**Kick-off: 12 V dual-shaft motor**

Our customer builds gearheads for adjustable beds and massage units, and supplies one large furniture manufacturer whose contract is reopened every year. He needs a small permanent-magnet brushed DC motor with a shaft at each end. It must drop into his present tooling without changes, at 500,000 a year.

**Performance**
- 12 V DC, reversible. 0.018 N m at 5,600 rpm, within 10 %, drawing no more than 16 W.
- 0.13 N m at stall.
- Speeds in the two directions within 5 % of each other.
- Side load of 5 N at either shaft tip. His gearbox takes the worm's thrust.
- Air up to 40 °C, indoors, dry, light dust. His supply allows 2 A lasting and cuts a stall within 3 s.

**Interfaces**
- The common 540/545 mounting face: a 13 mm hole in his plate and two M3 screws 25 mm apart, reaching up to 4 mm into the motor.
- Both shaft ends take pinions and hubs with a 1/8 inch bore. At least 8 mm of shaft must be free in front of the housing, and 15 mm behind everything else at the rear. The rear hub must come off and go back, and not slip at stall.
- Two 2.8 x 0.5 mm tabs to DIN 46244 at the rear. His line pushes receptacles on with up to 53 N.

**Limits**
- Body within 40 mm diameter and 65 mm behind the plate, shaft excluded. Shaft tip to tip, 100 mm.
- 200 g.
- Plastics that hold live parts: UL 94 V-0.
- His leads have no filter, so brush sparking must be damped inside the motor.

**Our means**
We have moulding, machining, grinding, press and winding shops, with heat treatment and automatic assembly. Outside suppliers cover castings, powder metal, magnets, plating, wire, rubber, electronics and standard hardware.

## Design

Positions along the shaft count from the mounting face toward the rear.

**1. What the ratings ask of the winding**

At 5,600 rpm, 0.018 N m is 10.6 W out of at most 16 W. Stall asks for seven times that torque, so stall sets the current path and the magnet grade. Running sets the heat.

I choose five coils of 56 turns, 560 conductors. With 0.19 mWb through the core, the torque constant is 560 x 0.00019 / 2π = 0.017 N m/A. Wire of 0.3 mm would give the copper 1.16 ohm, and only 0.11 N m at stall with the winding at 90 °C. I take 0.335 mm: the copper has 0.93 ohm cold and the brushes about 0.3, so a cold stall draws 12 / 1.23 = 9.8 A. Friction and iron take about 0.2 A, so rated torque needs about 1.3 A.

Three slots would make a simpler armature, but with two brushes they give 6 commutation steps a turn against 10. I take five for steadier torque when starting under load.

**2. Getting the flux round inside 200 g**

Two ferrite arcs, 4.8 mm thick and 28 mm long, surround a core of 23 x 21 mm with a 0.4 mm air gap. Each magnet's inner face is about 24 x 28 mm, so 0.19 mWb asks 0.28 T of it, which ferrite gives. Neodymium would save diameter, but the body is already 35.8 mm where 40 is allowed.

The housing returns the flux. Half of it passes each side through about 61 mm² of a 1.2 mm steel wall and front face: 1.6 T. A 0.9 mm wall would reach 2.1 T and saturate. A separate flux ring filling the 40 mm limit, 2 mm thick and 30 mm long, would add π x 37.8 x 2 x 30 x 0.00785 = 56 g and break the mass limit.

At stall the armature works against the magnets' edges. I estimate 190 kA/m there. Grade Y30H-2 bears about 310, still to be tested.

**3. One drawn can carries the mounting face, a bearing and the magnets**

The alternative is a tube between two end plates. It puts a joint in the flux path and separates the front bearing from the magnets' bore. A deep-drawn DC01 can has no such joint. Its 12.9 mm boss is both the customer's pilot and the front bearing seat. One punch sizes that seat and the rear cap's seat.

M3 needs more thread than 1.2 mm of wall. The hole's own metal is flanged 0.8 mm inward, giving 2 mm, or four turns. Screws reaching 4 mm in stop 4 mm short of the front insulator's plate and pass 1.5 mm outside the end turns.

The cap rests on a step at 47.8 mm under four stakes. At the worst tolerances it sits 0.09 mm off centre. Over the 51 mm between bearings that tilts the shaft 0.007 mm along one bush. A free bush has 0.03 mm of play, but its press fit closes the bore; the play left must be measured, and the fitting pin sized to keep it above that tilt.

**4. A through shaft on two plain bushes**

The long rear end is the worst case. With 5 N at its tip, 24.5 mm behind the rear bush's middle, that bush carries 5 x 75.6 / 51.1 = 7.4 N. Over 3.17 x 4.2 mm this is 0.56 MPa, and at 0.93 m/s the product is 0.5 MPa m/s. Oil-filled sintered bronze handles that, so ball bearings would solve no problem here.

The shaft is hardened 420 stainless, 3.17 mm for 1/8 inch bores. Bending at the rear bush's face is 5 x 22.2 / 3.13 = 35 MPa. Being magnetic, 420 also helps the core: the 2.1 mm ring of lamination round the shaft would saturate alone.

A flat 10 mm long lets the rear hub come off and still drive. The core sits on a straight knurl, 3.39 mm over its crests in a 3.3 mm bore. A brass collar, pressed on to a gauge, sets 0.4 mm of end play.

**5. Brushes that favour neither direction**

The brushes stand on the magnets' centre line and the commutator's gaps in line with the slots, so timing is neutral. A 3 mm key with 0.2 mm of play sets the cap within about 0.3° either way.

Brushes in tubes with coil springs usually need separate flexible leads. A phosphor-bronze leaf, 0.15 x 5 mm, guides, presses and feeds each brush in one piece. Bent 22° past its seat, it presses with about 0.5 N, or 40 kPa on a 3.2 x 4 mm brush. Stall puts 9.8 / 0.75 = 13 A/mm² through it, for 3 s at most.

A ring varistor soldered to the five commutator risers damps sparking at its source.

**6. A receptacle's push must not reach the brushes**

Each tab widens into an anchor inside a moulded post. Two studs beside it, headed over the steel cap, hold the holder: 53 / 2 / 4.5 mm² = 6 MPa in each. The cap passes the push to the can's step. The post also insulates the tab from the cap.

**7. Heat**

At rated load about 5 W stays inside. A ten-blade fan on the rotor draws air through the front vents and cap holes and throws it out of two side windows. Straight radial blades work alike both ways. I estimate at most 115 °C in the winding at 2 A lasting in 40 °C air: that is the figure for 0.3 mm wire, and the thicker copper makes less heat. A cold stall puts 89 W into 19.5 g of copper, 12 K a second.

**8. Making, at 500,000 a year**

- Can and cap: drawn, sized and pierced in presses, then zinc plated. The can is also tapped and lanced.
- Laminations, terminals, arms, commutator bars: progressive dies, so each is made from strip of one thickness.
- Insulators, fan, brush holder: moulded in V-0 glass-filled nylon, with draft. The holder is moulded round its terminals.
- Commutator hub: PPS moulded round the bars, because the wires are fused to them beside it.
- Bushes: pressed, sintered, sized and oil-filled.
- Shaft: cut from wire, pointed, knurled, milled, hardened and ground.
- Magnet springs: bent wire. Collar: turned.
- Bought: magnets, brushes, wire, varistor, rivets, nylon washers.

There are no leads or boards; the customer plugs on to the tabs.

**9. Assembly and service**

1. Press 42 laminations on the knurl and add both insulators.
2. Glue on the commutator, keyed to the rear insulator. Press on the collar.
3. Wind, fuse the wires in their hooks, varnish, and solder on the varistor.
4. Glue on the fan, skim the commutator, balance, and add the washers.
5. Press the front bush into the can. Glue in the magnets, push in their springs and magnetise.
6. Solder the brushes to their arms and rivet these to the terminals. Press the rear bush into the cap and stake on the holder.
7. Insert the rotor. Two 1 mm pins through the cap's air holes spread the brushes while the cap goes on.
8. Stake the rim; check end play, current and speed both ways.

The staked motor is replaced whole. Its brushes cannot be changed.

**10. Check against the brief**

| Target | Verdict |
|---|---|
| 5,600 rpm ±10 % at 0.018 N m | To be tested: by calculation about 5,900 with the winding cold, 5,700 with it at 90 °C, where 6,160 is allowed |
| 16 W | Not shown yet: 12 x 1.3 = 15.6 W, but the 0.2 A for friction and iron is an estimate. It may be 0.27 A at most, so it must be measured |
| 0.13 N m stall | Missed by calculation with the winding at 115 °C, where the copper has 1.28 ohm: 0.017 x (12 / 1.58 - 0.2) = 0.126. It is 0.16 cold, and at 90 °C, where the copper has 1.19 ohm, 0.017 x (12 / 1.49 - 0.2) = 0.13. Before release the motor needs thicker wire or brushes of less resistance, and must be tested hot. The wire already fills 58 % of the lined slots, a quarter more than 0.3 mm would, so winding needs a trial |
| Directions within 5 % | To be tested |
| 5 N side load | Met: 0.5 MPa m/s on the bush, where oil-filled bronze bears about 1.8, and 35 MPa in the shaft, where hardened 420 bears over 300 in rotating bending |
| 40 °C air, 2 A, 3 s stall | To be tested. 115 °C lasting is within the nylon's 130; a stall then peaks briefly at 115 + 3 x 12 = 151 °C, well below the 220 °C at which it melts. For repeated stalls, see below |
| Mounting face, screw reach | Met: 12.9 mm pilot, at most 12.98 once the bush has swelled it, two M3 at 25 mm, screws 1.5 mm clear of the winding |
| Shaft ends | Met: 3.17 mm; 10 mm free in front, 18 mm behind the tabs |
| Rear hub at stall | Met with a D-shaped bore, about 30 MPa at the flat's edge with the cold stall's 0.16 N m, where a brass or steel hub bears over 100; a round bore with a set screw is to be tested |
| Tabs, 53 N | Tab size met; 6 MPa in the studs, but the push on the whole holder is to be tested |
| 40 x 65 mm body, 100 mm shaft | Met: 35.8 x 56.5 and 89 mm |
| 200 g | Met on estimate: a piece-by-piece sum gives 180 g. To be weighed |
| V-0 | Not shown yet: the nylon is a V-0 grade, but the insulators' slot walls thin to 0.7 mm, and its certificate must cover that thickness or they must be thicker; PPS certificate to be obtained |
| Spark damping | Varistor fitted; to be tested |
| 500,000 a year | The processes suit it; line rates to be proved |

Weak spots, all still open:
- A 3 s stall straight after a long run at 2 A takes the winding to about 150 °C. The wire is class 180, but the nylon is good for only 130 °C in lasting heat. It melts at 220 °C, so it should stand the short peak, but this needs a test. The motor has no cut-out of its own. A second stall at once adds 3 x 12 = 36 K and passes the wire's 180 °C, and a third could melt the nylon, so before release the customer must confirm that his supply, once it has cut a stall, stays off until the winding has cooled.
- Reversed at full speed with the winding cold, the motor draws (12 + 10.4) / 1.23 = 18 A, and the magnets' edges see about 350 kA/m where their grade bears 310. That could weaken them for good, so before release the customer must confirm that his control lets the motor stop before it reverses; otherwise the magnets need a harder grade.
- Brush life is unknown, and the arm loses a quarter to a third of its force over 1.5 mm of wear. The customer must say how many hours he needs, and a life test must reach them; otherwise the brushes must be longer or harder.
- Open vents admit dust. The life test must include light dust; if it fouls the commutator or bushes, the vents need a mesh.

design.py (build123d, millimetres) builds the pieces and their assembly, and ends with product, the parts list, where each made piece names the folder of its shop programs. Its other words: bodies: what moves as one, the first standing still; joins: how the copies of a body hold; joints: a tree, each at 0 in the pose drawn; flexible: thin and springy; springs: their two ends; order: each copy with the way it comes from, and how far; show: about six seconds of the product at work; stands: false if it is held, hung or bolted down; mounted: what a wall, door or bench holds; set: formed after fitting; in_place: wound, tied or threaded where it sits; yearly: how many are made in a year; spec: the ratings, loads, sizes and flows of such a product; drives: what moves each axis; tools: tool points with their payload; tolerances: datums, sizes and fits that matter, by piece.

FILE: design.py
"""Dual-shaft brushed DC motor, 545 frame, 12 V.

Each piece has Z along the shaft toward the rear, X through the screw holes and terminals, and Y through the magnets.
Sizes that end in _Z count from the mounting face.
"""
from math import pi, radians, sin, tan

from build123d import *


CAN_ROLL = 24
ROTOR_TURN = 15

# Can
CAN_D = 35.8
CAN_L = 50
WALL = 1.2  # returns the magnets' flux
CAN_R = CAN_D / 2
BORE_R = CAN_R - WALL
CAN_CORNER = 2.2
BOSS_D = 12.9  # pilot of the RS-540/545 mounting face: under 13 with its zinc and the bush pressed in
BOSS_H = 4.5
BOSS_CORNER = 1.1
COINED_R = 0.2  # inside the restruck corners
BOSS_MOUTH_D = 8.2
GROOVE_DEPTH = 0.4
GROOVE_FLOOR_R = 7.4
GROOVE_SLOPE = 30
GROOVE_CORNER = 0.5
SCREW_D = 3  # RS-540/545 mounting face: 2 x M3, 25 apart
SCREW_PITCH = 0.5
SCREW_SPACING = 25
SCREW_COLLAR_D = 3.7
SCREW_COLLAR_H = 0.8  # flanged inward from the hole's own metal, for four turns of thread
SCREW_MOUTH_D = 3.3
VENT_R = 12.1
VENT_W = 4
VENT_ANGLE = 46
VENT_ARC = 21
VENT_ANGLES = (VENT_ANGLE, 180 - VENT_ANGLE, 180 + VENT_ANGLE, -VENT_ANGLE)
DIE_ROLL = 0.25  # rounded edge of the vents and of the boss's mouth
WINDOW_Z = 35.1
WINDOW_W = 6.2
WINDOW_L = 17
LANCE_R = 2.2
LANCE_DEPTH = 1.4
MAGNET_STOP_Z = 4.7
MAGNET_STOP_ANGLE = 25
EYE_Z = 11
EYE_R = 2.1
CAP_Z = 47.8  # step in the can's mouth
SEAT_D = 34.2  # ironed on one punch with the bush's seat
MOUTH_CHAMFER, MOUTH_ANGLE = 0.3, 30
MOUTH_R = SEAT_D / 2 + MOUTH_CHAMFER * tan(radians(MOUTH_ANGLE))
MOUTH_LINE = [(BORE_R, CAP_Z), (SEAT_D / 2, CAP_Z), (SEAT_D / 2, CAN_L - MOUTH_CHAMFER), (MOUTH_R, CAN_L)]
BAND_Z, BAND_R, BAND_DEPTH = 47.6, 2, 0.1  # shallow ring outside the step
STAKES = 4
STAKE_W = 2.2
STAKE_T = 0.5
STAKE_L = 1.8
KEY_W = 3  # sets the brushes to the magnets
KEY_PLAY = 0.2

# Shaft and bearings
SHAFT_D = 3.17  # takes pinions with a 1/8 inch bore
SHAFT_FRONT = 14.5
SHAFT_L = 89
SHAFT_CHAMFER = 0.4
FLAT_L = 10
FLAT_ACROSS = 2.5
FLAT_ROOT_R = 0.5
KNURL_BLANK_D = 3.3  # the wire's size, and the core's bore
KNURL_D = 3.39  # crests of the straight knurl of 0.5 pitch under the core, left as rolled
KNURL_RAMP = 0.8  # lead-in at each end of the knurl
SLIP_BORE = 3.2  # slides over the journals
BUSH_BORE = 3.2  # H6 as made; pressed into its seat, it closes to a running fit on the h5 shaft
BUSH_SEAT_D = BOSS_D - 2 * WALL
SEAT_BAND = 0.025  # each way, as the sizing punch leaves the seat
BUSH_D = BUSH_SEAT_D + 0.06  # 0.03 to 0.09 tight with the zinc, which swells the boss by 0.08 at most
BUSH_L = 4.5
BUSH_NOSE_D = 7.9
BUSH_NOSE_H = 0.7
BUSH_WELL_D = 4.8
BUSH_CHAMFER, BUSH_LAND = 0.4, 0.15
WASHER_D, WASHER_T = 7, 0.5
END_PLAY = 0.4
COLLAR_D, COLLAR_L = 5, 3  # pressed on to a gauge inside the insulator's sleeve, to set the end play
COLLAR_BORE = 3.12  # H7, 0.03 to 0.05 tight
LEAD_IN = 0.3

# Field
MAGNET_L = 28
MAGNET_FOOT = 5.5
MAGNET_CHAMFER = 0.8
AIR_GAP = 0.4
SPRING_WIRE = 0.8
SPRING_LEG = 8
SPRING_X, SPRING_Z = 13.1, 17.2  # the knees press near the magnets' middle
SPRING_NOSE = Vector(4.8, 0, -10)
SPRING_BEND_R = 2
SPRING_Y = MAGNET_FOOT - SPRING_WIRE / 2
SPRING_CORNERS = [Vector(0, -SPRING_Y, SPRING_LEG), Vector(0, -SPRING_Y, 0), SPRING_NOSE, Vector(0, SPRING_Y, 0), Vector(0, SPRING_Y, SPRING_LEG)]
SPRING_SPREAD = 5  # degrees that the legs stand open when free

# Armature
SLOTS = 5
SLOT_PITCH = 360 / SLOTS
CORE_D = 23
SHEET_T = 0.5
SHEETS = 42
CORE_L = SHEETS * SHEET_T
CORE_Z = 9
TOOTH_W = 2.8
SLOT_TOP = 11.2
SLOT_ROOF_ANGLE = 68
SLOT_ROOT_R = 2
SLOT_CORNER_R = 1.2
SLOT_MOUTH = 2
TIP_R = 0.25
INSULATOR_D = 22.6
INSULATOR_T = 1
INSULATOR_BORE = 3.6
LINER_T = 0.9  # at the root of the slot walls that each insulator carries
LINER_PLAY = 0.03
LINER_MOUTH = SLOT_MOUTH - 0.2  # keeps the wire off the tooth tips as it is wound in
LINER_L = CORE_L / 2 - 0.25
LINED = LINER_PLAY + LINER_T
SLEEVE_D = 7
SLEEVE_BORE = COLLAR_D + 0.2
SLEEVE_L = 5.5  # stands past the end turns
DOG_W, DOG_H, DOG_PLAY = 1.4, 2.3, 0.05
WOUND_L = CORE_L + 2 * INSULATOR_T
WOUND_Z = CORE_Z - INSULATOR_T
TURNS = 56  # 6.1 mm2 over the enamel: 64% of an end turn as drawn, and two coils fill 58% of a lined slot
WIRE_D = 0.335  # holds 0.13 N m at stall with the winding at 90 C
COIL_GAP = 0.04
COIL_TOP_R = 9.5
END_TURN_W = 2
END_TURN_H = 5
# The coils in the order of winding, each with its layer round the sleeve at its first, middle and last slot
COIL_LAYERS = {"Coil A": (0, 0, 0), "Coil B": (1, 1, 0), "Coil C": (2, 1, 0), "Coil D": (2, 1, 1), "Coil E": (2, 2, 2)}
COLLAR_Z = WALL - BOSS_H + BUSH_L + END_PLAY / 2 + WASHER_T
DRAFT, FINE_DRAFT = 1, 0.55

# Fan
FAN_D = 29
FAN_BORE = 20.6
FAN_NECK_L = 2.6
FAN_T = 1
BLADES = 10
BLADE_H = 4
BLADE_L = 4
PEG_W, PEG_T, PEG_L = LINER_MOUTH - 0.15, 0.9, 3

# End cap
CAP_D = SEAT_D - 0.04
RIM_BAND = 0.07  # on the rim and on its seat: the cap stands 0.09 off centre at most, and the bushes bear 0.12
CAP_T = 1
CAP_BOSS_D = BUSH_SEAT_D + 2 * CAP_T
CAP_BOSS_H = BUSH_L
CAP_ROOT_R = 0.8
AIR_HOLE_D = 3.5
AIR_HOLE_GRID = (15, 13)  # two pins of 1 through these holes pass behind the free brush arms and spread them for fitting
STUD_D = 2.4
STUD_HOLE_D = 2.7
STUD_GRID = (25.4, 12.4)  # a stud on each side of each terminal takes a plug's push into the cap
STUD_HEAD_D, STUD_HEAD_H = 4.2, 0.8
REAR_BUSH_Z = CAP_Z + CAP_BOSS_H

# Commutator
COMMUTATOR_D = 7.6
SEGMENT_T = 0.5
SEGMENT_ARC = SLOT_PITCH - 7
SEGMENT_L = 7.6
SEGMENT_NECK_L = 1.2
CLAW_W, CLAW_L, CLAW_ANGLE = 1.6, 1.4, 45  # dovetail under the hub's nose
CLAW_SET = 0.1  # the flat claw starts this far under the bar's crown
RISER_W = 1.5
RISER_BEND_R = 0.5
HOOK_R, HOOK_L = 7.8, 1  # where the wire lies in the hook, and the leg that is folded over it
SHOULDER_W, SHOULDER_L = 2.6, 2.5  # the riser is wider here: it carries the varistor and keeps the wire out at the hook
SHOULDER_R = HOOK_R - WIRE_D - SHOULDER_L
RISER_TIP_R = HOOK_R + pi * (WIRE_D + SEGMENT_T) / 2 + HOOK_L  # before it is folded
BARREL_D = COMMUTATOR_D - SEGMENT_T  # the bars lie half sunk in it, which leaves their slits undercut
HUB_BORE = SLIP_BORE
HUB_FLANGE_D = 9.4
HUB_FLANGE_T = 0.9
HUB_BAND_L = 2.4  # moulded over the bars' ends behind the risers
HUB_NECK_D = SLEEVE_BORE
HUB_NECK_L = SLEEVE_L - LEAD_IN
RISER_Z = WOUND_Z + WOUND_L + SLEEVE_L + HUB_FLANGE_T
HUB_BARREL_L = REAR_BUSH_Z - BUSH_L - END_PLAY / 2 - WASHER_T - RISER_Z
VARISTOR_D, VARISTOR_BORE, VARISTOR_T = 12.7, 9.5, 1

# Brush gear
TERMINAL_X = 13.9
TERMINAL_TIP_Z = 56.5
TAB_W, TAB_T = 2.8, 0.5  # DIN 46244 tab 2.8 x 0.5
TAB_HOLE_D = 1.2
TAB_HOLE_BACK = 1.8
TAB_CORNER = 0.8
TAB_BEVEL, TAB_BEVEL_L = 0.1, 0.6  # coined lead-in on both faces
ANCHOR_W, ANCHOR_L, ANCHOR_HOLE_D = 4.4, 2, 1.4  # moulded into the post, bears a plug's push
PAD_W = 7.8
BRUSH_Z = 42.5
BRUSH_W, BRUSH_H = 3.2, 4
BRUSH_BED = 0.02  # wears off as the brush beds in
TENON_W, TENON_H, TENON_L = 2.4, 2.6, 1
SOLDER_GAP = 0.15  # between the tinned tenon and its window
ARM_Y = 8
ARM_T, ARM_W = 0.15, 5
ARM_BEND_R = 2
ARM_TIP = 2.6
ARM_PRELOAD = 22  # degrees, 4.5 of travel: 0.51 N on a new brush, 0.38 N when it has worn 1.5
RIVET_D = 1.5
RIVET_HEAD_D, RIVET_HEAD_H = 2.6, 0.9
RIVET_HOLE_D = 1.6
RIVET_SPACING = 3.2
HOLDER_D = 33
HOLDER_FLATS = 32.2  # room for the gate's scar
HOLDER_T = 1.6
HOLDER_BORE = 12
SKIRT_H, SKIRT_T = 7.5, 0.9
SKIRT_GAP = 9.4
POST_T, POST_W = 3, 6
POST_H = 1.5  # leaves 7.2 of tab for a receptacle
POST_CORNER = 0.8
POST_PLAY = 0.4
ANCHOR_AT = (ARM_W / 2 + CAP_Z + POST_H - BRUSH_Z) / 2

UP = (Align.CENTER, Align.CENTER, Align.MIN)
DOWN = (Align.CENTER, Align.CENTER, Align.MAX)
OUTWARD = (Align.MIN, Align.CENTER, Align.MIN)


def rounded(corners):
    """A face through corners (x, y) or (x, y, radius)."""
    with BuildSketch() as outline:
        with BuildLine():
            Polyline([corner[:2] for corner in corners], close=True)
        make_face()
        for x, y, radius in (corner for corner in corners if len(corner) == 3):
            fillet(outline.vertices().sort_by_distance((x, y, 0))[0], radius)
    face = outline.face()
    return face if face.normal_at().Z > 0 else -face


def lean(height, draft=DRAFT):
    """What a drafted wall gives way over its height."""
    return height * tan(radians(draft))


def polar(radius, angle, z=0):
    return Vector(radius, 0, z).rotate(Axis.Z, angle)


def can_line(depth):
    """Corners (r, z, radius) of the can's front, at a depth under its outer skin."""
    shift = depth * tan(radians(GROOVE_SLOPE / 2))
    groove_edge = GROOVE_FLOOR_R + GROOVE_DEPTH / tan(radians(GROOVE_SLOPE))
    return [(BOSS_D / 2 - depth, depth - BOSS_H, max(BOSS_CORNER - depth, COINED_R)),
            (BOSS_D / 2 - depth, depth + GROOVE_DEPTH, GROOVE_CORNER + depth),
            (GROOVE_FLOOR_R + shift, depth + GROOVE_DEPTH, GROOVE_CORNER + depth),
            (groove_edge + shift, depth, max(BOSS_CORNER - depth, COINED_R)),
            (CAN_R - depth, depth, CAN_CORNER - depth)]


def cap_line(depth):
    """Corners (r, z, radius) of the end cap's boss, at a depth under its outer skin."""
    return [(CAP_BOSS_D / 2 - depth, CAP_T + CAP_BOSS_H - depth, CAP_T + COINED_R - depth),
            (CAP_BOSS_D / 2 - depth, CAP_T - depth, CAP_ROOT_R + depth)]


def slot_line(inset, mouth):
    """Corners of the winding slot that lies along +X: lip, shoulder, root, shoulder, lip."""
    flank, roof = radians(SLOT_PITCH / 2), radians(SLOT_ROOF_ANGLE)
    root = (TOOTH_W / 2 + inset) / sin(flank)
    ridge = SLOT_TOP - inset / sin(roof)
    y = (ridge - root) / (1 / tan(flank) + 1 / tan(roof))
    x = root + y / tan(flank)
    lip = ridge - mouth / 2 / tan(roof)
    return [(lip, mouth / 2), (x, y, SLOT_CORNER_R - inset), (root, 0, SLOT_ROOT_R - inset), (x, -y, SLOT_CORNER_R - inset), (lip, -mouth / 2)]


def open_slot_corners(inset=0, mouth=SLOT_MOUTH):
    """The slot with its mouth, which runs out past the core's rim."""
    above, *walls, below = slot_line(inset, mouth)
    past = CORE_D / 2 + SHEET_T
    return [*walls, (*below, TIP_R), (past, -mouth / 2, TIP_R), (past, mouth / 2, TIP_R), (*above, TIP_R)]


def star(diameter, bore, slot_corners):
    """The armature's outline: five teeth round the shaft's hole."""
    slot = rounded(slot_corners)
    with BuildSketch() as outline:
        Circle(diameter / 2)
        with PolarLocations(0, SLOTS):
            add(slot, mode=Mode.SUBTRACT)
        Circle(bore / 2, mode=Mode.SUBTRACT)
    return outline.sketch


def front_vents():
    with BuildSketch() as vents:
        for angle in VENT_ANGLES:
            with BuildLine(mode=Mode.PRIVATE):
                middle = CenterArc((0, 0), VENT_R, angle - VENT_ARC / 2, VENT_ARC)
            SlotArc(middle, VENT_W)
    return vents.sketch


def drawn_can():
    """The can before it is lanced and staked."""
    section = rounded([(BOSS_MOUTH_D / 2, -BOSS_H), *can_line(0), (CAN_R, CAN_L), *MOUTH_LINE[::-1],
                       *can_line(WALL)[::-1], (BOSS_MOUTH_D / 2, WALL - BOSS_H)])
    vents = front_vents()
    with BuildPart() as can:
        revolve(Plane.XZ * section, Axis.Z)
        fillet(can.faces().sort_by(Axis.Z)[0].inner_wires()[0].edges(), DIE_ROLL)
        extrude(vents, WALL, dir=(0, 0, 1), mode=Mode.SUBTRACT)
        front = can.faces().filter_by(Plane.XY).filter_by_position(Axis.Z, -DIE_ROLL, DIE_ROLL)[0]
        fillet(front.inner_wires().edges(), DIE_ROLL)
        with PolarLocations(SCREW_SPACING / 2, 2):
            Cylinder(SCREW_COLLAR_D / 2, WALL + SCREW_COLLAR_H, align=UP)
            Cylinder(SCREW_D / 2, WALL + SCREW_COLLAR_H, align=UP, mode=Mode.SUBTRACT)
            Cone(SCREW_MOUTH_D / 2, 0, SCREW_MOUTH_D / 2, align=UP, mode=Mode.SUBTRACT)
        with BuildSketch(Plane.XZ):
            with Locations((CAN_R + BAND_R - BAND_DEPTH, BAND_Z)):
                Circle(BAND_R)
        revolve(axis=Axis.Z, mode=Mode.SUBTRACT)
        with BuildSketch(Plane.YZ):
            with Locations((0, EYE_Z)):  # half-moon eyes for the magnet springs, pierced and not lanced
                Circle(EYE_R)
                Rectangle(CAN_D, CAN_D, align=(Align.CENTER, Align.MIN), mode=Mode.SUBTRACT)
            with Locations((0, WINDOW_Z)):  # air outlets beside the fan
                SlotOverall(WINDOW_L, WINDOW_W)
        extrude(amount=CAN_D, both=True, mode=Mode.SUBTRACT)
        with Locations((0, -CAN_R, CAP_Z)):  # notch for the cap's key
            Box(KEY_W + KEY_PLAY, 4 * WALL, CAN_L - CAP_Z, align=UP, mode=Mode.SUBTRACT)
    return can.part


def lance(depth):
    """Half a ball on +X that reaches so deep under the can's skin; its sheared face looks to the rear."""
    with BuildPart() as dent:
        with Locations((CAN_R + LANCE_R - depth, 0, 0)):
            Sphere(LANCE_R)
        split(bisect_by=Plane.XY, keep=Keep.BOTTOM)
    return dent.part


def make_can():
    stops = [Rot(0, 0, pole + side * MAGNET_STOP_ANGLE) * Pos(0, 0, MAGNET_STOP_Z) for pole in (90, 270) for side in (-1, 1)]
    with BuildPart() as bulge:
        add(lance(LANCE_DEPTH + WALL))
        Cylinder(CAN_R - WALL / 2, CAN_L, rotation=(0, 0, 180), mode=Mode.INTERSECT)
    with BuildPart() as can:
        add(drawn_can())
        with Locations(*stops):  # half-moon stops for the magnets
            add(bulge.part)
            add(lance(LANCE_DEPTH), mode=Mode.SUBTRACT)
        with Locations((0, 0, CAP_Z + CAP_T)):  # the rim is staked over the end cap
            with PolarLocations(CAN_R - STAKE_L, STAKES, 180 / STAKES):
                Box(STAKE_L - WALL / 2, STAKE_W, STAKE_T, align=OUTWARD)
                with Locations((0, 0, STAKE_T)):
                    Box(2 * STAKE_L, STAKE_W, CAN_L - CAP_Z, align=OUTWARD, mode=Mode.SUBTRACT)
    return can.part


def make_end_cap():
    section = rounded([(BOSS_MOUTH_D / 2, CAP_T + CAP_BOSS_H), *cap_line(0), (CAP_D / 2, CAP_T), (CAP_D / 2, 0),
                       *cap_line(CAP_T)[::-1], (BOSS_MOUTH_D / 2, CAP_BOSS_H)])
    with BuildPart() as cap:
        revolve(Plane.XZ * section, Axis.Z)
        with BuildSketch():  # key
            with Locations((0, KEY_PLAY - BORE_R)):
                Rectangle(KEY_W, 2 * WALL)
        extrude(amount=CAP_T)
        with BuildSketch():
            with PolarLocations(TERMINAL_X, 2):
                RectangleRounded(POST_T + POST_PLAY, POST_W + POST_PLAY, POST_CORNER)
            with GridLocations(*AIR_HOLE_GRID, 2, 2):
                Circle(AIR_HOLE_D / 2)
            with GridLocations(*STUD_GRID, 2, 2):
                Circle(STUD_HOLE_D / 2)
        extrude(amount=CAP_T, mode=Mode.SUBTRACT)
    return cap.part


def make_bush():
    """Oil-filled sleeve bearing; its nose, with an oil well, stands in the mouth of the boss."""
    bore, rim = BUSH_BORE / 2, BUSH_D / 2
    land, face = rim - BUSH_LAND, rim - BUSH_LAND - BUSH_CHAMFER
    section = rounded([(bore, 0), (BUSH_WELL_D / 2, -BUSH_NOSE_H), (BUSH_NOSE_D / 2 - BUSH_LAND, -BUSH_NOSE_H), (BUSH_NOSE_D / 2, 0),
                       (face, 0), (land, BUSH_CHAMFER), (rim, BUSH_CHAMFER), (rim, BUSH_L - BUSH_CHAMFER), (land, BUSH_L - BUSH_CHAMFER),
                       (face, BUSH_L), (bore + LEAD_IN, BUSH_L), (bore, BUSH_L - LEAD_IN)])
    with BuildPart() as bush:
        revolve(Plane.XZ * section, Axis.Z)
    return bush.part


def make_magnet():
    with BuildPart() as magnet:
        with BuildSketch() as arc:
            Circle(BORE_R)
            Circle(CORE_D / 2 + AIR_GAP, mode=Mode.SUBTRACT)
            with Locations((0, MAGNET_FOOT)):
                Rectangle(CAN_D, CAN_R, align=(Align.CENTER, Align.MIN), mode=Mode.INTERSECT)
            chamfer(arc.vertices().sort_by_distance((0, 0, 0))[:2], MAGNET_CHAMFER)
        extrude(amount=MAGNET_L)
        chamfer(magnet.edges().filter_by(GeomType.CIRCLE).group_by(SortBy.RADIUS)[-1], LEAD_IN)
    return magnet.part


def make_magnet_spring():
    """A hairpin that spreads the two magnets against the can; its nose hooks into an eye in the wall."""
    with BuildPart() as spring:
        with BuildLine() as path:
            start = SPRING_CORNERS[0]
            for before, corner, after in zip(SPRING_CORNERS, SPRING_CORNERS[1:], SPRING_CORNERS[2:]):
                arrive, leave = (corner - before).normalized(), (after - corner).normalized()
                back = SPRING_BEND_R * tan(radians(arrive.get_angle(leave) / 2))
                Line(start, corner - arrive * back)
                start = corner + leave * back
                TangentArc(corner - arrive * back, start, tangent=arrive)
            Line(start, SPRING_CORNERS[-1])
        with BuildSketch(Plane(SPRING_CORNERS[0])):
            Circle(SPRING_WIRE / 2)
        sweep(path=path.line)
    return spring.part


def make_shaft():
    start, journal, crest = SHAFT_FRONT + CORE_Z, SHAFT_D / 2, KNURL_D / 2
    knurl = rounded([(journal, start - KNURL_RAMP), (crest, start), (crest, start + CORE_L), (journal, start + CORE_L + KNURL_RAMP)])
    with BuildPart() as shaft:
        Cylinder(journal, SHAFT_L, align=UP)
        chamfer(shaft.edges().filter_by(GeomType.CIRCLE), SHAFT_CHAMFER)
        revolve(Plane.XZ * knurl, Axis.Z)
        with BuildSketch(Plane.YZ):  # flat
            with Locations((FLAT_ACROSS, SHAFT_L)):
                RectangleRounded(SHAFT_D, 2 * FLAT_L, FLAT_ROOT_R)
        extrude(amount=SHAFT_D, both=True, mode=Mode.SUBTRACT)
    return shaft.part


def make_lamination():
    with BuildPart() as lamination:
        extrude(star(CORE_D, KNURL_BLANK_D, open_slot_corners()), SHEET_T)
    return lamination.part


def slot_liner():
    """The drafted wall that hangs from an end insulator into the slot along +X."""
    root, tip = (rounded(slot_line(LINER_PLAY + thin, SLOT_MOUTH + TIP_R + 2 * thin) + slot_line(LINED - thin, SLOT_MOUTH + TIP_R + 2 * thin)[::-1])
                 for thin in (0, lean(LINER_L, FINE_DRAFT)))
    with BuildPart() as liner:
        loft([root, Pos(0, 0, -LINER_L) * tip], ruled=True)
    return liner.part


def make_end_insulator():
    """Covers one end of the core and lines all slots, from lip to lip, to the core's middle; its sleeve carries the end turns."""
    plate = star(INSULATOR_D, INSULATOR_BORE, open_slot_corners(LINED, LINER_MOUTH))
    liner = slot_liner()
    taper = lean(SLEEVE_L, FINE_DRAFT)
    with BuildPart() as insulator:
        extrude(plate, INSULATOR_T)
        with PolarLocations(0, SLOTS):
            add(liner)
        with Locations((0, 0, INSULATOR_T)):
            Cone(SLEEVE_D / 2, SLEEVE_D / 2 - taper, SLEEVE_L, align=UP)
            Cone(SLEEVE_BORE / 2, SLEEVE_BORE / 2 + taper, SLEEVE_L, align=UP, mode=Mode.SUBTRACT)
        with Locations((INSULATOR_BORE / 2 + DOG_PLAY, 0, INSULATOR_T)):  # dog that times the commutator
            Box((SLEEVE_BORE - INSULATOR_BORE) / 2, DOG_W, DOG_H, align=OUTWARD)
    return insulator.part


def make_coil(layers):  # the turns are drawn as one bundle
    """A lap coil over two teeth, with a lead to each of two hooks; its end turns lie round the sleeve and the coils wound before."""
    slot = rounded(slot_line(LINED, LINER_MOUTH))
    first, middle, last = (SLEEVE_D / 2 + (layer + 0.5) * END_TURN_W for layer in layers)
    hook_z = RISER_Z + SEGMENT_T + WIRE_D / 2 - WOUND_Z
    with BuildPart() as coil:
        for side, at_slot in ((-1, first), (1, last)):
            stations = [(middle + (at_slot - middle) * k / 4, side * SLOT_PITCH * k / 4) for k in range(5)]
            for z in (-END_TURN_H / 2, WOUND_L + END_TURN_H / 2):  # end turns, from the middle of the coil to this slot
                for radius, angle in stations:
                    with BuildSketch(Plane.XZ.rotated((0, 0, angle))):
                        with Locations((radius, z)):
                            RectangleRounded(END_TURN_W - COIL_GAP, END_TURN_H, 0.3 * END_TURN_W)
                loft()
            with BuildSketch(Plane.XY.rotated((0, 0, side * SLOT_PITCH))):  # the half of the slot next to the coil's teeth
                add(slot)
                Circle(COIL_TOP_R, mode=Mode.INTERSECT)
                with Locations((0, side * (CORE_D - COIL_GAP) / 2)):
                    Rectangle(CORE_D, CORE_D, mode=Mode.SUBTRACT)
            extrude(amount=WOUND_L, dir=(0, 0, 1))
            start = polar(*stations[1], WOUND_L + END_TURN_H - WIRE_D / 2)  # high enough to clear the next coil's end turns
            hook, across = polar(HOOK_R, side * SLOT_PITCH / 2, hook_z), polar(1, side * (SLOT_PITCH / 2 - 90))
            over = hook + across * (RISER_W / 2 + WIRE_D)
            under = over - (0, 0, SEGMENT_T + WIRE_D)
            for a, b in ((start, under), (under, over), (over, hook + across * COIL_GAP)):  # lead
                with Locations(Plane(a, z_dir=b - a)):
                    Cylinder(WIRE_D / 2, (b - a).length, align=UP)
            with Locations(under, over):
                Sphere(WIRE_D / 2 + COIL_GAP)
    return coil.part


def claw_line(depth):
    """Corners (r, z) of a bar's claw, at a depth under its outer face."""
    knee = Vector(COMMUTATOR_D / 2 - CLAW_SET, SEGMENT_L + SEGMENT_T)
    tip = knee + polar(CLAW_L, 90 + CLAW_ANGLE) + polar(depth, 180 + CLAW_ANGLE)
    return [(knee.X - depth, SEGMENT_L), (knee.X - depth, knee.Y - lean(depth, CLAW_ANGLE / 2), RISER_BEND_R + SEGMENT_T - depth), (tip.X, tip.Y)]


def pressed_segment(riser_tip):
    """One copper bar of the commutator, with a straight riser along +X and a claw at the far end."""
    outer = COMMUTATOR_D / 2
    inner = outer - SEGMENT_T
    riser = rounded([(inner, SEGMENT_NECK_L), (inner, 0, RISER_BEND_R + SEGMENT_T), (riser_tip, 0), (riser_tip, SEGMENT_T),
                     (outer, SEGMENT_T, RISER_BEND_R), (outer, SEGMENT_NECK_L)])
    claw = rounded(claw_line(0) + claw_line(SEGMENT_T)[::-1])
    with BuildPart() as segment:
        with BuildSketch(Plane.XZ.rotated((0, 0, -SEGMENT_ARC / 2))):
            with Locations((inner, SEGMENT_NECK_L)):
                Rectangle(SEGMENT_T, SEGMENT_L - SEGMENT_NECK_L, align=Align.MIN)
        revolve(axis=Axis.Z, revolution_arc=SEGMENT_ARC)
        extrude(Plane.XZ * riser, RISER_W / 2, both=True)
        extrude(Plane.XZ * claw, CLAW_W / 2, both=True)
        with Locations((SHOULDER_R, 0, 0)):
            Box(SHOULDER_L, SHOULDER_W, SEGMENT_T, align=OUTWARD)
    return segment.part


def make_segment():
    """The bar with its hook folded over the wire."""
    with BuildPart() as segment:
        add(pressed_segment(HOOK_R))
        with BuildSketch(Plane.XZ):
            with Locations((HOOK_R, SEGMENT_T + WIRE_D / 2)):
                Circle(WIRE_D / 2 + SEGMENT_T)
                Circle(WIRE_D / 2, mode=Mode.SUBTRACT)
                Rectangle(HOOK_R, HOOK_R, align=(Align.MAX, Align.CENTER), mode=Mode.SUBTRACT)
            with Locations((HOOK_R, SEGMENT_T + WIRE_D)):
                Rectangle(HOOK_L, SEGMENT_T, align=(Align.MAX, Align.MIN))
        extrude(amount=RISER_W / 2, both=True)
    return segment.part


def in_hub(segment):
    """All bars where they stand in the hub."""
    return [Rot(0, 0, (k + 0.5) * SLOT_PITCH) * segment for k in range(SLOTS)]


def moulded_hub():
    """The hub's outside and bore; z = 0 is the front of the risers."""
    bore, rim, barrel, neck = HUB_BORE / 2, HUB_FLANGE_D / 2, BARREL_D / 2, HUB_NECK_D / 2
    front = -HUB_FLANGE_T - HUB_NECK_L
    section = rounded([(bore, front + LEAD_IN), (bore + LEAD_IN, front), (neck - lean(HUB_NECK_L, FINE_DRAFT), front, LEAD_IN), (neck, -HUB_FLANGE_T),
                       (rim, -HUB_FLANGE_T, LEAD_IN), (rim, HUB_BAND_L, LEAD_IN), (barrel, HUB_BAND_L),
                       (barrel - lean(HUB_BARREL_L - HUB_BAND_L, FINE_DRAFT), HUB_BARREL_L, LEAD_IN), (bore, HUB_BARREL_L)])
    with BuildPart() as hub:
        revolve(Plane.XZ * section, Axis.Z)
        with Locations((0, 0, front)):  # slot for the insulator's dog
            Box(HUB_NECK_D, DOG_W + DOG_PLAY, DOG_H, align=OUTWARD, mode=Mode.SUBTRACT)
        with BuildSketch(Plane.YZ):
            with Locations((0, front)):
                RegularPolygon((DOG_W + DOG_PLAY) / 2 + LEAD_IN, 4)
        extrude(amount=HUB_NECK_D, mode=Mode.SUBTRACT)
    return hub.part


def make_commutator_hub():
    """Moulded round the five bars: its band grips them behind the risers, and its nose buries their claws."""
    bars = in_hub(make_segment())
    with BuildPart() as hub:
        add(moulded_hub())
        add(bars, mode=Mode.SUBTRACT)
    return hub.part


def make_varistor():
    with BuildPart() as varistor:
        Cylinder(VARISTOR_D / 2, VARISTOR_T, align=UP)
        Hole(VARISTOR_BORE / 2)
    return varistor.part


def make_fan():
    """A radial impeller whose pegs stand in the mouths of the slots."""
    top = FAN_NECK_L + FAN_T
    section = rounded([(FAN_BORE / 2, 0), (INSULATOR_D / 2, 0), (INSULATOR_D / 2 + lean(FAN_NECK_L), FAN_NECK_L, LEAD_IN),
                       (FAN_D / 2, FAN_NECK_L), (FAN_D / 2, top), (FAN_BORE / 2 - lean(top), top)])
    with BuildPart() as fan:
        revolve(Plane.XZ * section, Axis.Z)
        with BuildSketch(Plane.XY.offset(top)):
            with PolarLocations((FAN_D + FAN_BORE) / 4, BLADES):
                Rectangle(BLADE_L, FAN_T)
        extrude(amount=BLADE_H, taper=DRAFT)
        with BuildSketch():
            with PolarLocations((INSULATOR_D + FAN_BORE) / 4, SLOTS):
                Rectangle(PEG_T, PEG_W)
        extrude(amount=-PEG_L)
        chamfer(fan.edges().group_by(Axis.Z)[0].group_by(SortBy.LENGTH)[0], LEAD_IN)
    return fan.part


def make_thrust_collar():
    with BuildPart() as collar:
        Cylinder(COLLAR_D / 2, COLLAR_L, align=UP)
        Hole(COLLAR_BORE / 2)
        chamfer(collar.faces().sort_by(Axis.Z)[-1].edges(), LEAD_IN)
    return collar.part


def make_thrust_washer():
    with BuildPart() as washer:
        Cylinder(WASHER_D / 2, WASHER_T, align=UP)
        Hole(SLIP_BORE / 2)
    return washer.part


def in_holder(terminal):
    """Both terminals where they stand in the holder."""
    return [Rot(0, 0, angle) * Pos(TERMINAL_X, 0, BRUSH_Z - CAP_Z) * terminal for angle in (0, 180)]


def moulded_holder(stud_l, inserts=None):
    """The brush holder with plain studs; z = 0 lies against the end cap."""
    rim = HOLDER_D / 2
    section = rounded([(HOLDER_BORE / 2, 0), (rim, 0), (rim - lean(SKIRT_H), -SKIRT_H), (rim - SKIRT_T, -SKIRT_H),
                       (rim - SKIRT_T - lean(SKIRT_H), -HOLDER_T, LEAD_IN), (HOLDER_BORE / 2, -HOLDER_T)])
    post_foot = BRUSH_Z + ARM_W / 2 - CAP_Z
    with BuildPart() as holder:
        revolve(Plane.XZ * section, Axis.Z)
        with BuildSketch(Plane.XY.offset(-SKIRT_H)):  # the skirt is open behind each terminal
            Rectangle(CAN_D, SKIRT_GAP)
        extrude(amount=SKIRT_H - HOLDER_T, taper=DRAFT, mode=Mode.SUBTRACT)
        Box(HOLDER_FLATS, CAN_D, CAN_D, mode=Mode.INTERSECT)
        with BuildSketch() as posts:
            with PolarLocations(TERMINAL_X, 2):
                RectangleRounded(POST_T, POST_W, POST_CORNER)
        extrude(amount=POST_H)
        extrude(posts.sketch, post_foot)
        if inserts:
            add(inserts, mode=Mode.SUBTRACT)
        with GridLocations(*AIR_HOLE_GRID, 2, 2):
            Hole(AIR_HOLE_D / 2)
        with GridLocations(*STUD_GRID, 2, 2):
            Cylinder(STUD_D / 2, stud_l, align=UP)
    return holder.part


def make_brush_holder():
    moulding = moulded_holder(CAP_T, in_holder(make_terminal()))
    with BuildPart() as holder:
        add(moulding)
        with BuildSketch(Plane.XY.offset(CAP_T)):  # heads, hot-staked over the end cap
            with GridLocations(*STUD_GRID, 2, 2):
                Circle(STUD_HEAD_D / 2)
        extrude(amount=STUD_HEAD_H)
    return holder.part


def terminal_corners():
    """The terminal's outline, from the middle of its rivet pad: pad, anchor and tab."""
    low, high, tip = ANCHOR_AT - ANCHOR_L / 2, ANCHOR_AT + ANCHOR_L / 2, TERMINAL_TIP_Z - BRUSH_Z
    r = TAB_T / 2
    half = [(PAD_W / 2, -ARM_W / 2, TAB_T), (PAD_W / 2, ARM_W / 2, TAB_T), (TAB_W / 2, ARM_W / 2, r), (TAB_W / 2, low, r),
            (ANCHOR_W / 2, low, r), (ANCHOR_W / 2, high, r), (TAB_W / 2, high, r), (TAB_W / 2, tip, TAB_CORNER)]
    return half + [(-x, *rest) for x, *rest in half[::-1]]


def tab_bevel():
    """The wedge (x, z) that is coined off one face of the tab's tip."""
    face, tip = TAB_T / 2, TERMINAL_TIP_Z - BRUSH_Z
    return rounded([(face, tip - TAB_BEVEL_L), (face, tip), (face - TAB_BEVEL, tip)])


def make_terminal():
    outline, bevel = rounded(terminal_corners()), tab_bevel()
    with BuildPart() as terminal:
        with BuildSketch(Plane.YZ):
            add(outline)
            with PolarLocations(RIVET_SPACING / 2, 2):
                Circle(RIVET_HOLE_D / 2, mode=Mode.SUBTRACT)
            with Locations((0, ANCHOR_AT)):
                Circle(ANCHOR_HOLE_D / 2, mode=Mode.SUBTRACT)
            with Locations((0, TERMINAL_TIP_Z - TAB_HOLE_BACK - BRUSH_Z)):  # solder hole
                Circle(TAB_HOLE_D / 2, mode=Mode.SUBTRACT)
        extrude(amount=TAB_T / 2, both=True)
        with BuildSketch(Plane.XZ):
            add(bevel)
            mirror(about=Plane.YZ)
        extrude(amount=TAB_W, both=True, mode=Mode.SUBTRACT)
    return terminal.part


def make_brush_arm():
    """A leaf spring: its foot lies on the terminal, its window carries the brush."""
    foot, back = TERMINAL_X - TAB_T / 2, ARM_Y + ARM_T
    section = rounded([(foot, -PAD_W / 2), (foot, back, ARM_BEND_R + ARM_T), (-ARM_TIP, back), (-ARM_TIP, ARM_Y),
                       (foot - ARM_T, ARM_Y, ARM_BEND_R), (foot - ARM_T, -PAD_W / 2)])
    with BuildPart() as arm:
        extrude(section, ARM_W / 2, both=True)
        with Locations((0, ARM_Y, 0)):
            Box(TENON_W, TENON_L, TENON_H, mode=Mode.SUBTRACT)
        with BuildSketch(Plane.YZ.offset(foot)):
            with PolarLocations(RIVET_SPACING / 2, 2):
                Circle(RIVET_HOLE_D / 2)
        extrude(amount=-ARM_T, mode=Mode.SUBTRACT)
    return arm.part


def make_brush():
    with BuildPart() as brush:
        with BuildSketch():
            Rectangle(BRUSH_W, ARM_Y, align=(Align.CENTER, Align.MIN))
            Circle(COMMUTATOR_D / 2 - BRUSH_BED, mode=Mode.SUBTRACT)
        extrude(amount=BRUSH_H / 2, both=True)
        with Locations((0, ARM_Y + TENON_L / 2, 0)):
            Box(TENON_W - SOLDER_GAP, TENON_L, TENON_H - SOLDER_GAP)
    return brush.part


def make_rivet():
    grip, shank, head = TAB_T + ARM_T, RIVET_D / 2, RIVET_HEAD_D / 2
    with BuildPart() as rivet:
        with BuildSketch(Plane.XZ):
            with BuildLine():
                TangentArc((0, RIVET_HEAD_H), (head, 0), tangent=(1, 0))
                Polyline((head, 0), (shank, 0), (shank, -grip), (head, -grip))
                TangentArc((0, -grip - RIVET_HEAD_H), (head, -grip), tangent=(1, 0))
                Line((0, -grip - RIVET_HEAD_H), (0, RIVET_HEAD_H))
            make_face()
        revolve(axis=Axis.Z)
    return rivet.part


STATOR = Pos(0, 0, CAN_R) * Rot(CAN_ROLL, 0, 0) * Plane.YZ.location
ROTOR = STATOR * Rot(0, 0, ROTOR_TURN)
SIDES = [STATOR * Rot(0, 0, angle) for angle in (0, 180)]
POLES = [ROTOR * Rot(0, 0, k * SLOT_PITCH) for k in range(SLOTS)]
SPRING_PLACES = [side * Pos(SPRING_X, 0, SPRING_Z) for side in SIDES]
OVER = Rot(180, 0, 0)

if __name__ == "__main__":
    bush, magnet, magnet_spring, washer = make_bush(), make_magnet(), make_magnet_spring(), make_thrust_washer()
    lamination, insulator, segment = make_lamination(), make_end_insulator(), make_segment()
    coils = [make_coil(layers) for layers in COIL_LAYERS.values()]
    terminal, arm, brush, rivet = make_terminal(), make_brush_arm(), make_brush(), make_rivet()
    rivet_places = [side * Pos(TERMINAL_X + TAB_T / 2, sign * RIVET_SPACING / 2, BRUSH_Z) * Rot(0, 90, 0) for side in SIDES for sign in (-1, 1)]
    assembly = Compound(children=[
        STATOR * make_can(),  # Can-1
        STATOR * Pos(0, 0, CAP_Z) * make_end_cap(),  # End cap-1
        STATOR * Pos(0, 0, WALL - BOSS_H) * bush,  # Bush-1
        STATOR * Pos(0, 0, REAR_BUSH_Z) * OVER * bush,  # Bush-2
        *[side * Pos(0, 0, MAGNET_STOP_Z) * magnet for side in SIDES],  # Magnet
        *[place * magnet_spring for place in SPRING_PLACES],  # Magnet spring
        STATOR * Pos(0, 0, CAP_Z) * make_brush_holder(),  # Brush holder-1
        *[side * Pos(TERMINAL_X, 0, BRUSH_Z) * terminal for side in SIDES],  # Terminal
        *[side * Pos(0, 0, BRUSH_Z) * arm for side in SIDES],  # Brush arm
        *[side * Pos(0, 0, BRUSH_Z) * brush for side in SIDES],  # Brush
        *[place * rivet for place in rivet_places],  # Rivet
        ROTOR * Pos(0, 0, -SHAFT_FRONT) * make_shaft(),  # Shaft-1
        *[ROTOR * Pos(0, 0, CORE_Z + k * SHEET_T) * lamination for k in range(SHEETS)],  # Lamination
        ROTOR * Pos(0, 0, CORE_Z) * OVER * insulator,  # End insulator-1
        ROTOR * Pos(0, 0, CORE_Z + CORE_L) * insulator,  # End insulator-2
        POLES[0] * Pos(0, 0, WOUND_Z) * coils[0],  # Coil A-1
        POLES[1] * Pos(0, 0, WOUND_Z) * coils[1],  # Coil B-1
        POLES[2] * Pos(0, 0, WOUND_Z) * coils[2],  # Coil C-1
        POLES[3] * Pos(0, 0, WOUND_Z) * coils[3],  # Coil D-1
        POLES[4] * Pos(0, 0, WOUND_Z) * coils[4],  # Coil E-1
        ROTOR * Pos(0, 0, RISER_Z) * make_commutator_hub(),  # Commutator hub-1
        *[pole * Pos(0, 0, RISER_Z) * Rot(0, 0, SLOT_PITCH / 2) * segment for pole in POLES],  # Segment
        ROTOR * Pos(0, 0, RISER_Z + SEGMENT_T) * make_varistor(),  # Varistor-1
        ROTOR * Pos(0, 0, WOUND_Z + WOUND_L) * make_fan(),  # Fan-1
        ROTOR * Pos(0, 0, COLLAR_Z) * make_thrust_collar(),  # Thrust collar-1
        ROTOR * Pos(0, 0, COLLAR_Z - WASHER_T) * washer,  # Thrust washer-1
        ROTOR * Pos(0, 0, RISER_Z + HUB_BARREL_L) * washer,  # Thrust washer-2
    ])


def copies(piece, count):
    return [f"{piece}-{k + 1}" for k in range(count)]


def spot(place, x, y, z):
    """A point of a placed piece, in the product's frame."""
    return list((place * Pos(x, y, z)).position)


def way(place, x, y, z):
    """A direction of a placed piece, in the product's frame."""
    return list((place * Pos(x, y, z)).position - place.position)


def put(names, side, travel):
    return {"put": names, "from": side, "travel": travel}


RATED_RPM = 5600  # as the brief asks; by calculation the winding gives 5700 hot and 5900 cold
FRONT, REAR = [-1, 0, 0], [1, 0, 0]
LAMINATIONS, COILS, SEGMENTS = copies("Lamination", SHEETS), [f"{coil}-1" for coil in COIL_LAYERS], copies("Segment", SLOTS)

product = {
    "name": "Dual-shaft brushed DC motor, 545 frame, 12 V",
    "yearly": 500000,
    "pieces": {
        # Only the rim's stakes are set after fitting; the magnet stops are lanced in the press, before plating
        "Can": {"folder": "can", "material": "steel DC01", "finish": "zinc steel", "set": True},
        "End cap": {"folder": "end_cap", "material": "steel DC01", "finish": "zinc steel"},
        "Bush": {"folder": "bush", "material": "sintered bronze", "finish": "#6e5644 bronze"},  # oil-impregnated
        "Magnet": {"bought": "ferrite arc magnet Y30H-2, 33.4 x 23.8 x 28", "material": "ferrite", "finish": "#26262a ceramic", "grams": 22},
        "Magnet spring": {"folder": "magnet_spring", "material": "spring steel", "finish": "blackened steel"},  # phosphated
        "Brush holder": {"folder": "brush_holder", "material": "PA6-GF30 V0", "finish": "black plastic", "set": True},
        "Terminal": {"folder": "terminal", "material": "brass C260", "finish": "brass"},
        "Brush arm": {"folder": "brush_arm", "material": "phosphor bronze", "finish": "bronze", "flexible": True},
        "Brush": {"bought": "copper-graphite carbon brush 3.2 x 4 x 5, tinned tenon", "material": "graphite", "finish": "#303030 graphite", "grams": 0.2},
        "Rivet": {"bought": f"RIVET {RIVET_D}x{TAB_T + ARM_T:g}", "material": "copper", "finish": "copper"},
        "Shaft": {"folder": "shaft", "material": "stainless steel 420", "finish": "polished steel"},
        "Lamination": {"folder": "lamination", "material": "electrical steel M400-50A", "finish": "steel"},  # with an insulating phosphate coat
        "End insulator": {"folder": "end_insulator", "material": "PA6-GF30 V0", "finish": "black plastic"},
        # The wire is bought; the maker winds all five coils on the core from one length
        **{coil: {"bought": f"enamelled copper wire {WIRE_D}, class 180, {TURNS} turns", "material": "copper", "finish": "copper", "grams": 3.9} for coil in COIL_LAYERS},
        "Commutator hub": {"folder": "commutator_hub", "material": "PPS-GF40", "finish": "#4a2c1a plastic"},
        "Segment": {"folder": "segment", "material": "copper", "finish": "copper", "set": True},  # its hook is closed after winding
        "Varistor": {"bought": "ring varistor 12.7 x 9.5 x 1, 5 electrodes, 24 V, spark suppressor", "material": "ceramic", "finish": "grey ceramic", "grams": 0.3},
        "Fan": {"folder": "fan", "material": "PA6-GF30 V0", "finish": "#33331f plastic"},
        "Thrust collar": {"folder": "thrust_collar", "material": "brass C360", "finish": "brass"},
        "Thrust washer": {"bought": "NYLON M3"},
    },
    "bodies": {
        "stator": ["Can-1"],
        "rotor": ["Shaft-1", *LAMINATIONS, *copies("End insulator", 2), *COILS, "Commutator hub-1", *SEGMENTS,
                  "Varistor-1", "Fan-1", "Thrust collar-1", *copies("Thrust washer", 2)],
    },
    "joins": [
        ["Bush-1", "Can-1", "press"], ["Bush-2", "End cap-1", "press"],
        ["Can-1", "End cap-1", "stake"], ["Brush holder-1", "End cap-1", "stake"],
        *[[f"Magnet-{k}", "Can-1", "glue"] for k in (1, 2)],
        *[["Brush holder-1", f"Terminal-{k}", "overmould"] for k in (1, 2)],
        *[[f"Brush-{k}", f"Brush arm-{k}", "solder"] for k in (1, 2)],  # soft solder
        *[[name, "Shaft-1", "press"] for name in (*LAMINATIONS, "Thrust collar-1")],
        ["Commutator hub-1", "Shaft-1", "glue"],
        *[["Commutator hub-1", name, "overmould"] for name in SEGMENTS],
        *[[name, "Varistor-1", "solder"] for name in SEGMENTS],  # soft solder
        *[[COILS[k], SEGMENTS[k - back], "weld"] for k in range(SLOTS) for back in (0, 1)],  # an electrode closes each hook and fuses it to the wire
        *[[name, f"End insulator-{k}", "glue"] for name in COILS for k in (1, 2)],  # baked winding varnish
        ["Fan-1", "End insulator-2", "glue"],
    ],
    "joints": [{"name": "shaft", "type": "hinge", "on": "stator", "moves": "rotor", "at": [0, 0, CAN_R], "axis": REAR}],
    "springs": [{"copy": f"Magnet spring-{k}", "from": ["stator", spot(place, *SPRING_CORNERS[0])],
                 "to": ["stator", spot(place, *SPRING_CORNERS[-1])]} for k, place in enumerate(SPRING_PLACES, 1)],
    # Supply: one rail of 12 V DC from an outside bridge or reversing switch, on the two tabs; no board, sensor or lead.
    # The motor has no cut-out, and a fuse is too slow for it. The customer's supply guards it:
    # 2 A lasting at most (under 7.5 W, winding at most 115 C in air of 40 C, insulators good for 130 C), and a stall (12 K a second) cut within 3 s.
    # Circuit: Terminal-1, Brush arm-1, Brush-1, segments, both halves of the coil ring, Brush-2, Brush arm-2, Terminal-2.
    # Flux: 0.19 mWb warm; half returns on each side through 61 mm2 of the can's wall and front face, at 1.6 T.
    # 560 conductors x 0.19 mWb / 2 pi = 0.017 N m/A; 0.93 ohm of cold copper and 0.3 of brushes at 12 V: 9.8 A stalled, 1.3 A rated, 6600 rpm free
    "drives": [{"joint": "shaft", "by": ["Magnet-1", COILS[0]], "rated": 0.018, "peak": 0.13, "speed": RATED_RPM * 6, "brake": False}],
    "tools": [{"on": "Shaft-1", "at": [x - SHAFT_FRONT, 0, CAN_R], "payload_kg": 0.5} for x in (0, SHAFT_L)],
    "order": [
        {"group": "commutator", "steps": [
            {"put": SEGMENTS},
            put(["Commutator hub-1"], FRONT, 20)]},  # it is moulded round the bars, not slid on
        {"group": "armature", "steps": [
            {"put": ["Shaft-1"]},
            *[put([name], FRONT, 50) for name in LAMINATIONS[::-1]],  # stacked in a jig, slots in line, and pressed on as one
            put(["End insulator-1"], FRONT, 40),
            put(["End insulator-2"], REAR, 60),
            put(["@commutator"], REAR, 55),
            put(["Thrust collar-1"], FRONT, 25),  # gauged from the hub's nose; it backs the sleeve while the coils are wound
            *[{"put": [name], "in_place": "wound"} for name in COILS],  # then the hooks are fused, and the end turns pressed to a gauge and varnished
            put(["Varistor-1"], REAR, 45),
            put(["Fan-1"], REAR, 55),  # then the commutator is skimmed and the rotor balanced, which has no step here
            put(["Thrust washer-1"], FRONT, 25),
            put(["Thrust washer-2"], REAR, 35)]},
        *[{"group": f"brush set {k}", "steps": [
            {"put": [f"Brush arm-{k}"]},
            put([f"Brush-{k}"], way(side, 0, -1, 0), 15)]} for k, side in enumerate(SIDES, 1)],
        {"group": "brush gear", "steps": [
            {"put": copies("Terminal", 2)},
            put(["Brush holder-1"], REAR, 20),  # it is moulded round the terminals, not slid on
            *[step for k, side in enumerate(SIDES, 1) for step in (
                put([f"@brush set {k}"], FRONT, 15),
                put([f"Rivet-{2 * k - 1}", f"Rivet-{2 * k}"], way(side, 1, 0, 0), 10))]]},
        {"group": "end bell", "steps": [
            {"put": ["End cap-1"]},
            put(["Bush-2"], FRONT, 15),  # each bush is pressed in on a pin of its bore's size, which keeps it square and limits how far the bore closes
            put(["@brush gear"], FRONT, 20)]},
        {"put": ["Can-1"]},
        put(["Bush-1"], REAR, 60),
        put(copies("Magnet", 2), REAR, 55),  # magnetised in the can, one north and one south inward
        *[{"put": [f"Magnet spring-{k}"], "path": [way(side, -1, 0, 0), way(side, 0, 0, CAN_L)]} for k, side in enumerate(SIDES, 1)],
        put(["@armature"], REAR, 75),
        put(["@end bell"], REAR, 45),  # two pins hold the sprung brushes apart until they lie on the commutator
    ],
    "show": [{"move": {"shaft": 1080}, "seconds": 3.5, "steady": True}, {"move": {"shaft": 0}, "seconds": 2.5}],
    "stands": False,
    "mounted": ["Can-1"],
    "tolerances": {
        "Shaft": {"features": [{"at": [SHAFT_D / 2, 0, SHAFT_FRONT + z], "size": "h5", "ra": 0.2} for z in (0, CAN_L)]},
        "Bush": {"features": [{"at": [BUSH_BORE / 2, 0, BUSH_L / 2], "size": "H6", "ra": 0.8}, {"at": [BUSH_D / 2, 0, BUSH_L / 2], "size": "h6"}]},
        "Can": {"features": [{"at": [BOSS_D / 2, 0, -BOSS_H / 2], "size": "h10"}, {"at": [BUSH_SEAT_D / 2, 0, -BOSS_H / 2], "size": [-SEAT_BAND, SEAT_BAND]},
                             {"at": [SEAT_D / 2, 0, CAP_Z + CAP_T / 2], "size": [0, RIM_BAND]}]},
        "End cap": {"features": [{"at": [BUSH_SEAT_D / 2, 0, CAP_BOSS_H - CAP_T], "size": [-SEAT_BAND, SEAT_BAND]},
                                 {"at": [CAP_D / 2, 0, CAP_T / 2], "size": [-RIM_BAND, 0]}]},
        "Thrust collar": {"features": [{"at": [COLLAR_BORE / 2, 0, COLLAR_L / 2], "size": "H7"}]},
    },
    "spec": {
        "grams": 180,
        "size": [SHAFT_L, CAN_D, CAN_D],
        "volts": 12, "watts": 16, "rpm": RATED_RPM,
        "mates": [["Can-1", "holes 25"], ["Can-1", "M3"]],
        "loads": [{"joint": "shaft", "newton_metres": 0.13},
                  {"on": "Terminal-1", "newtons": 53, "way": FRONT}],  # pushing on a 2.8 receptacle
    },
}
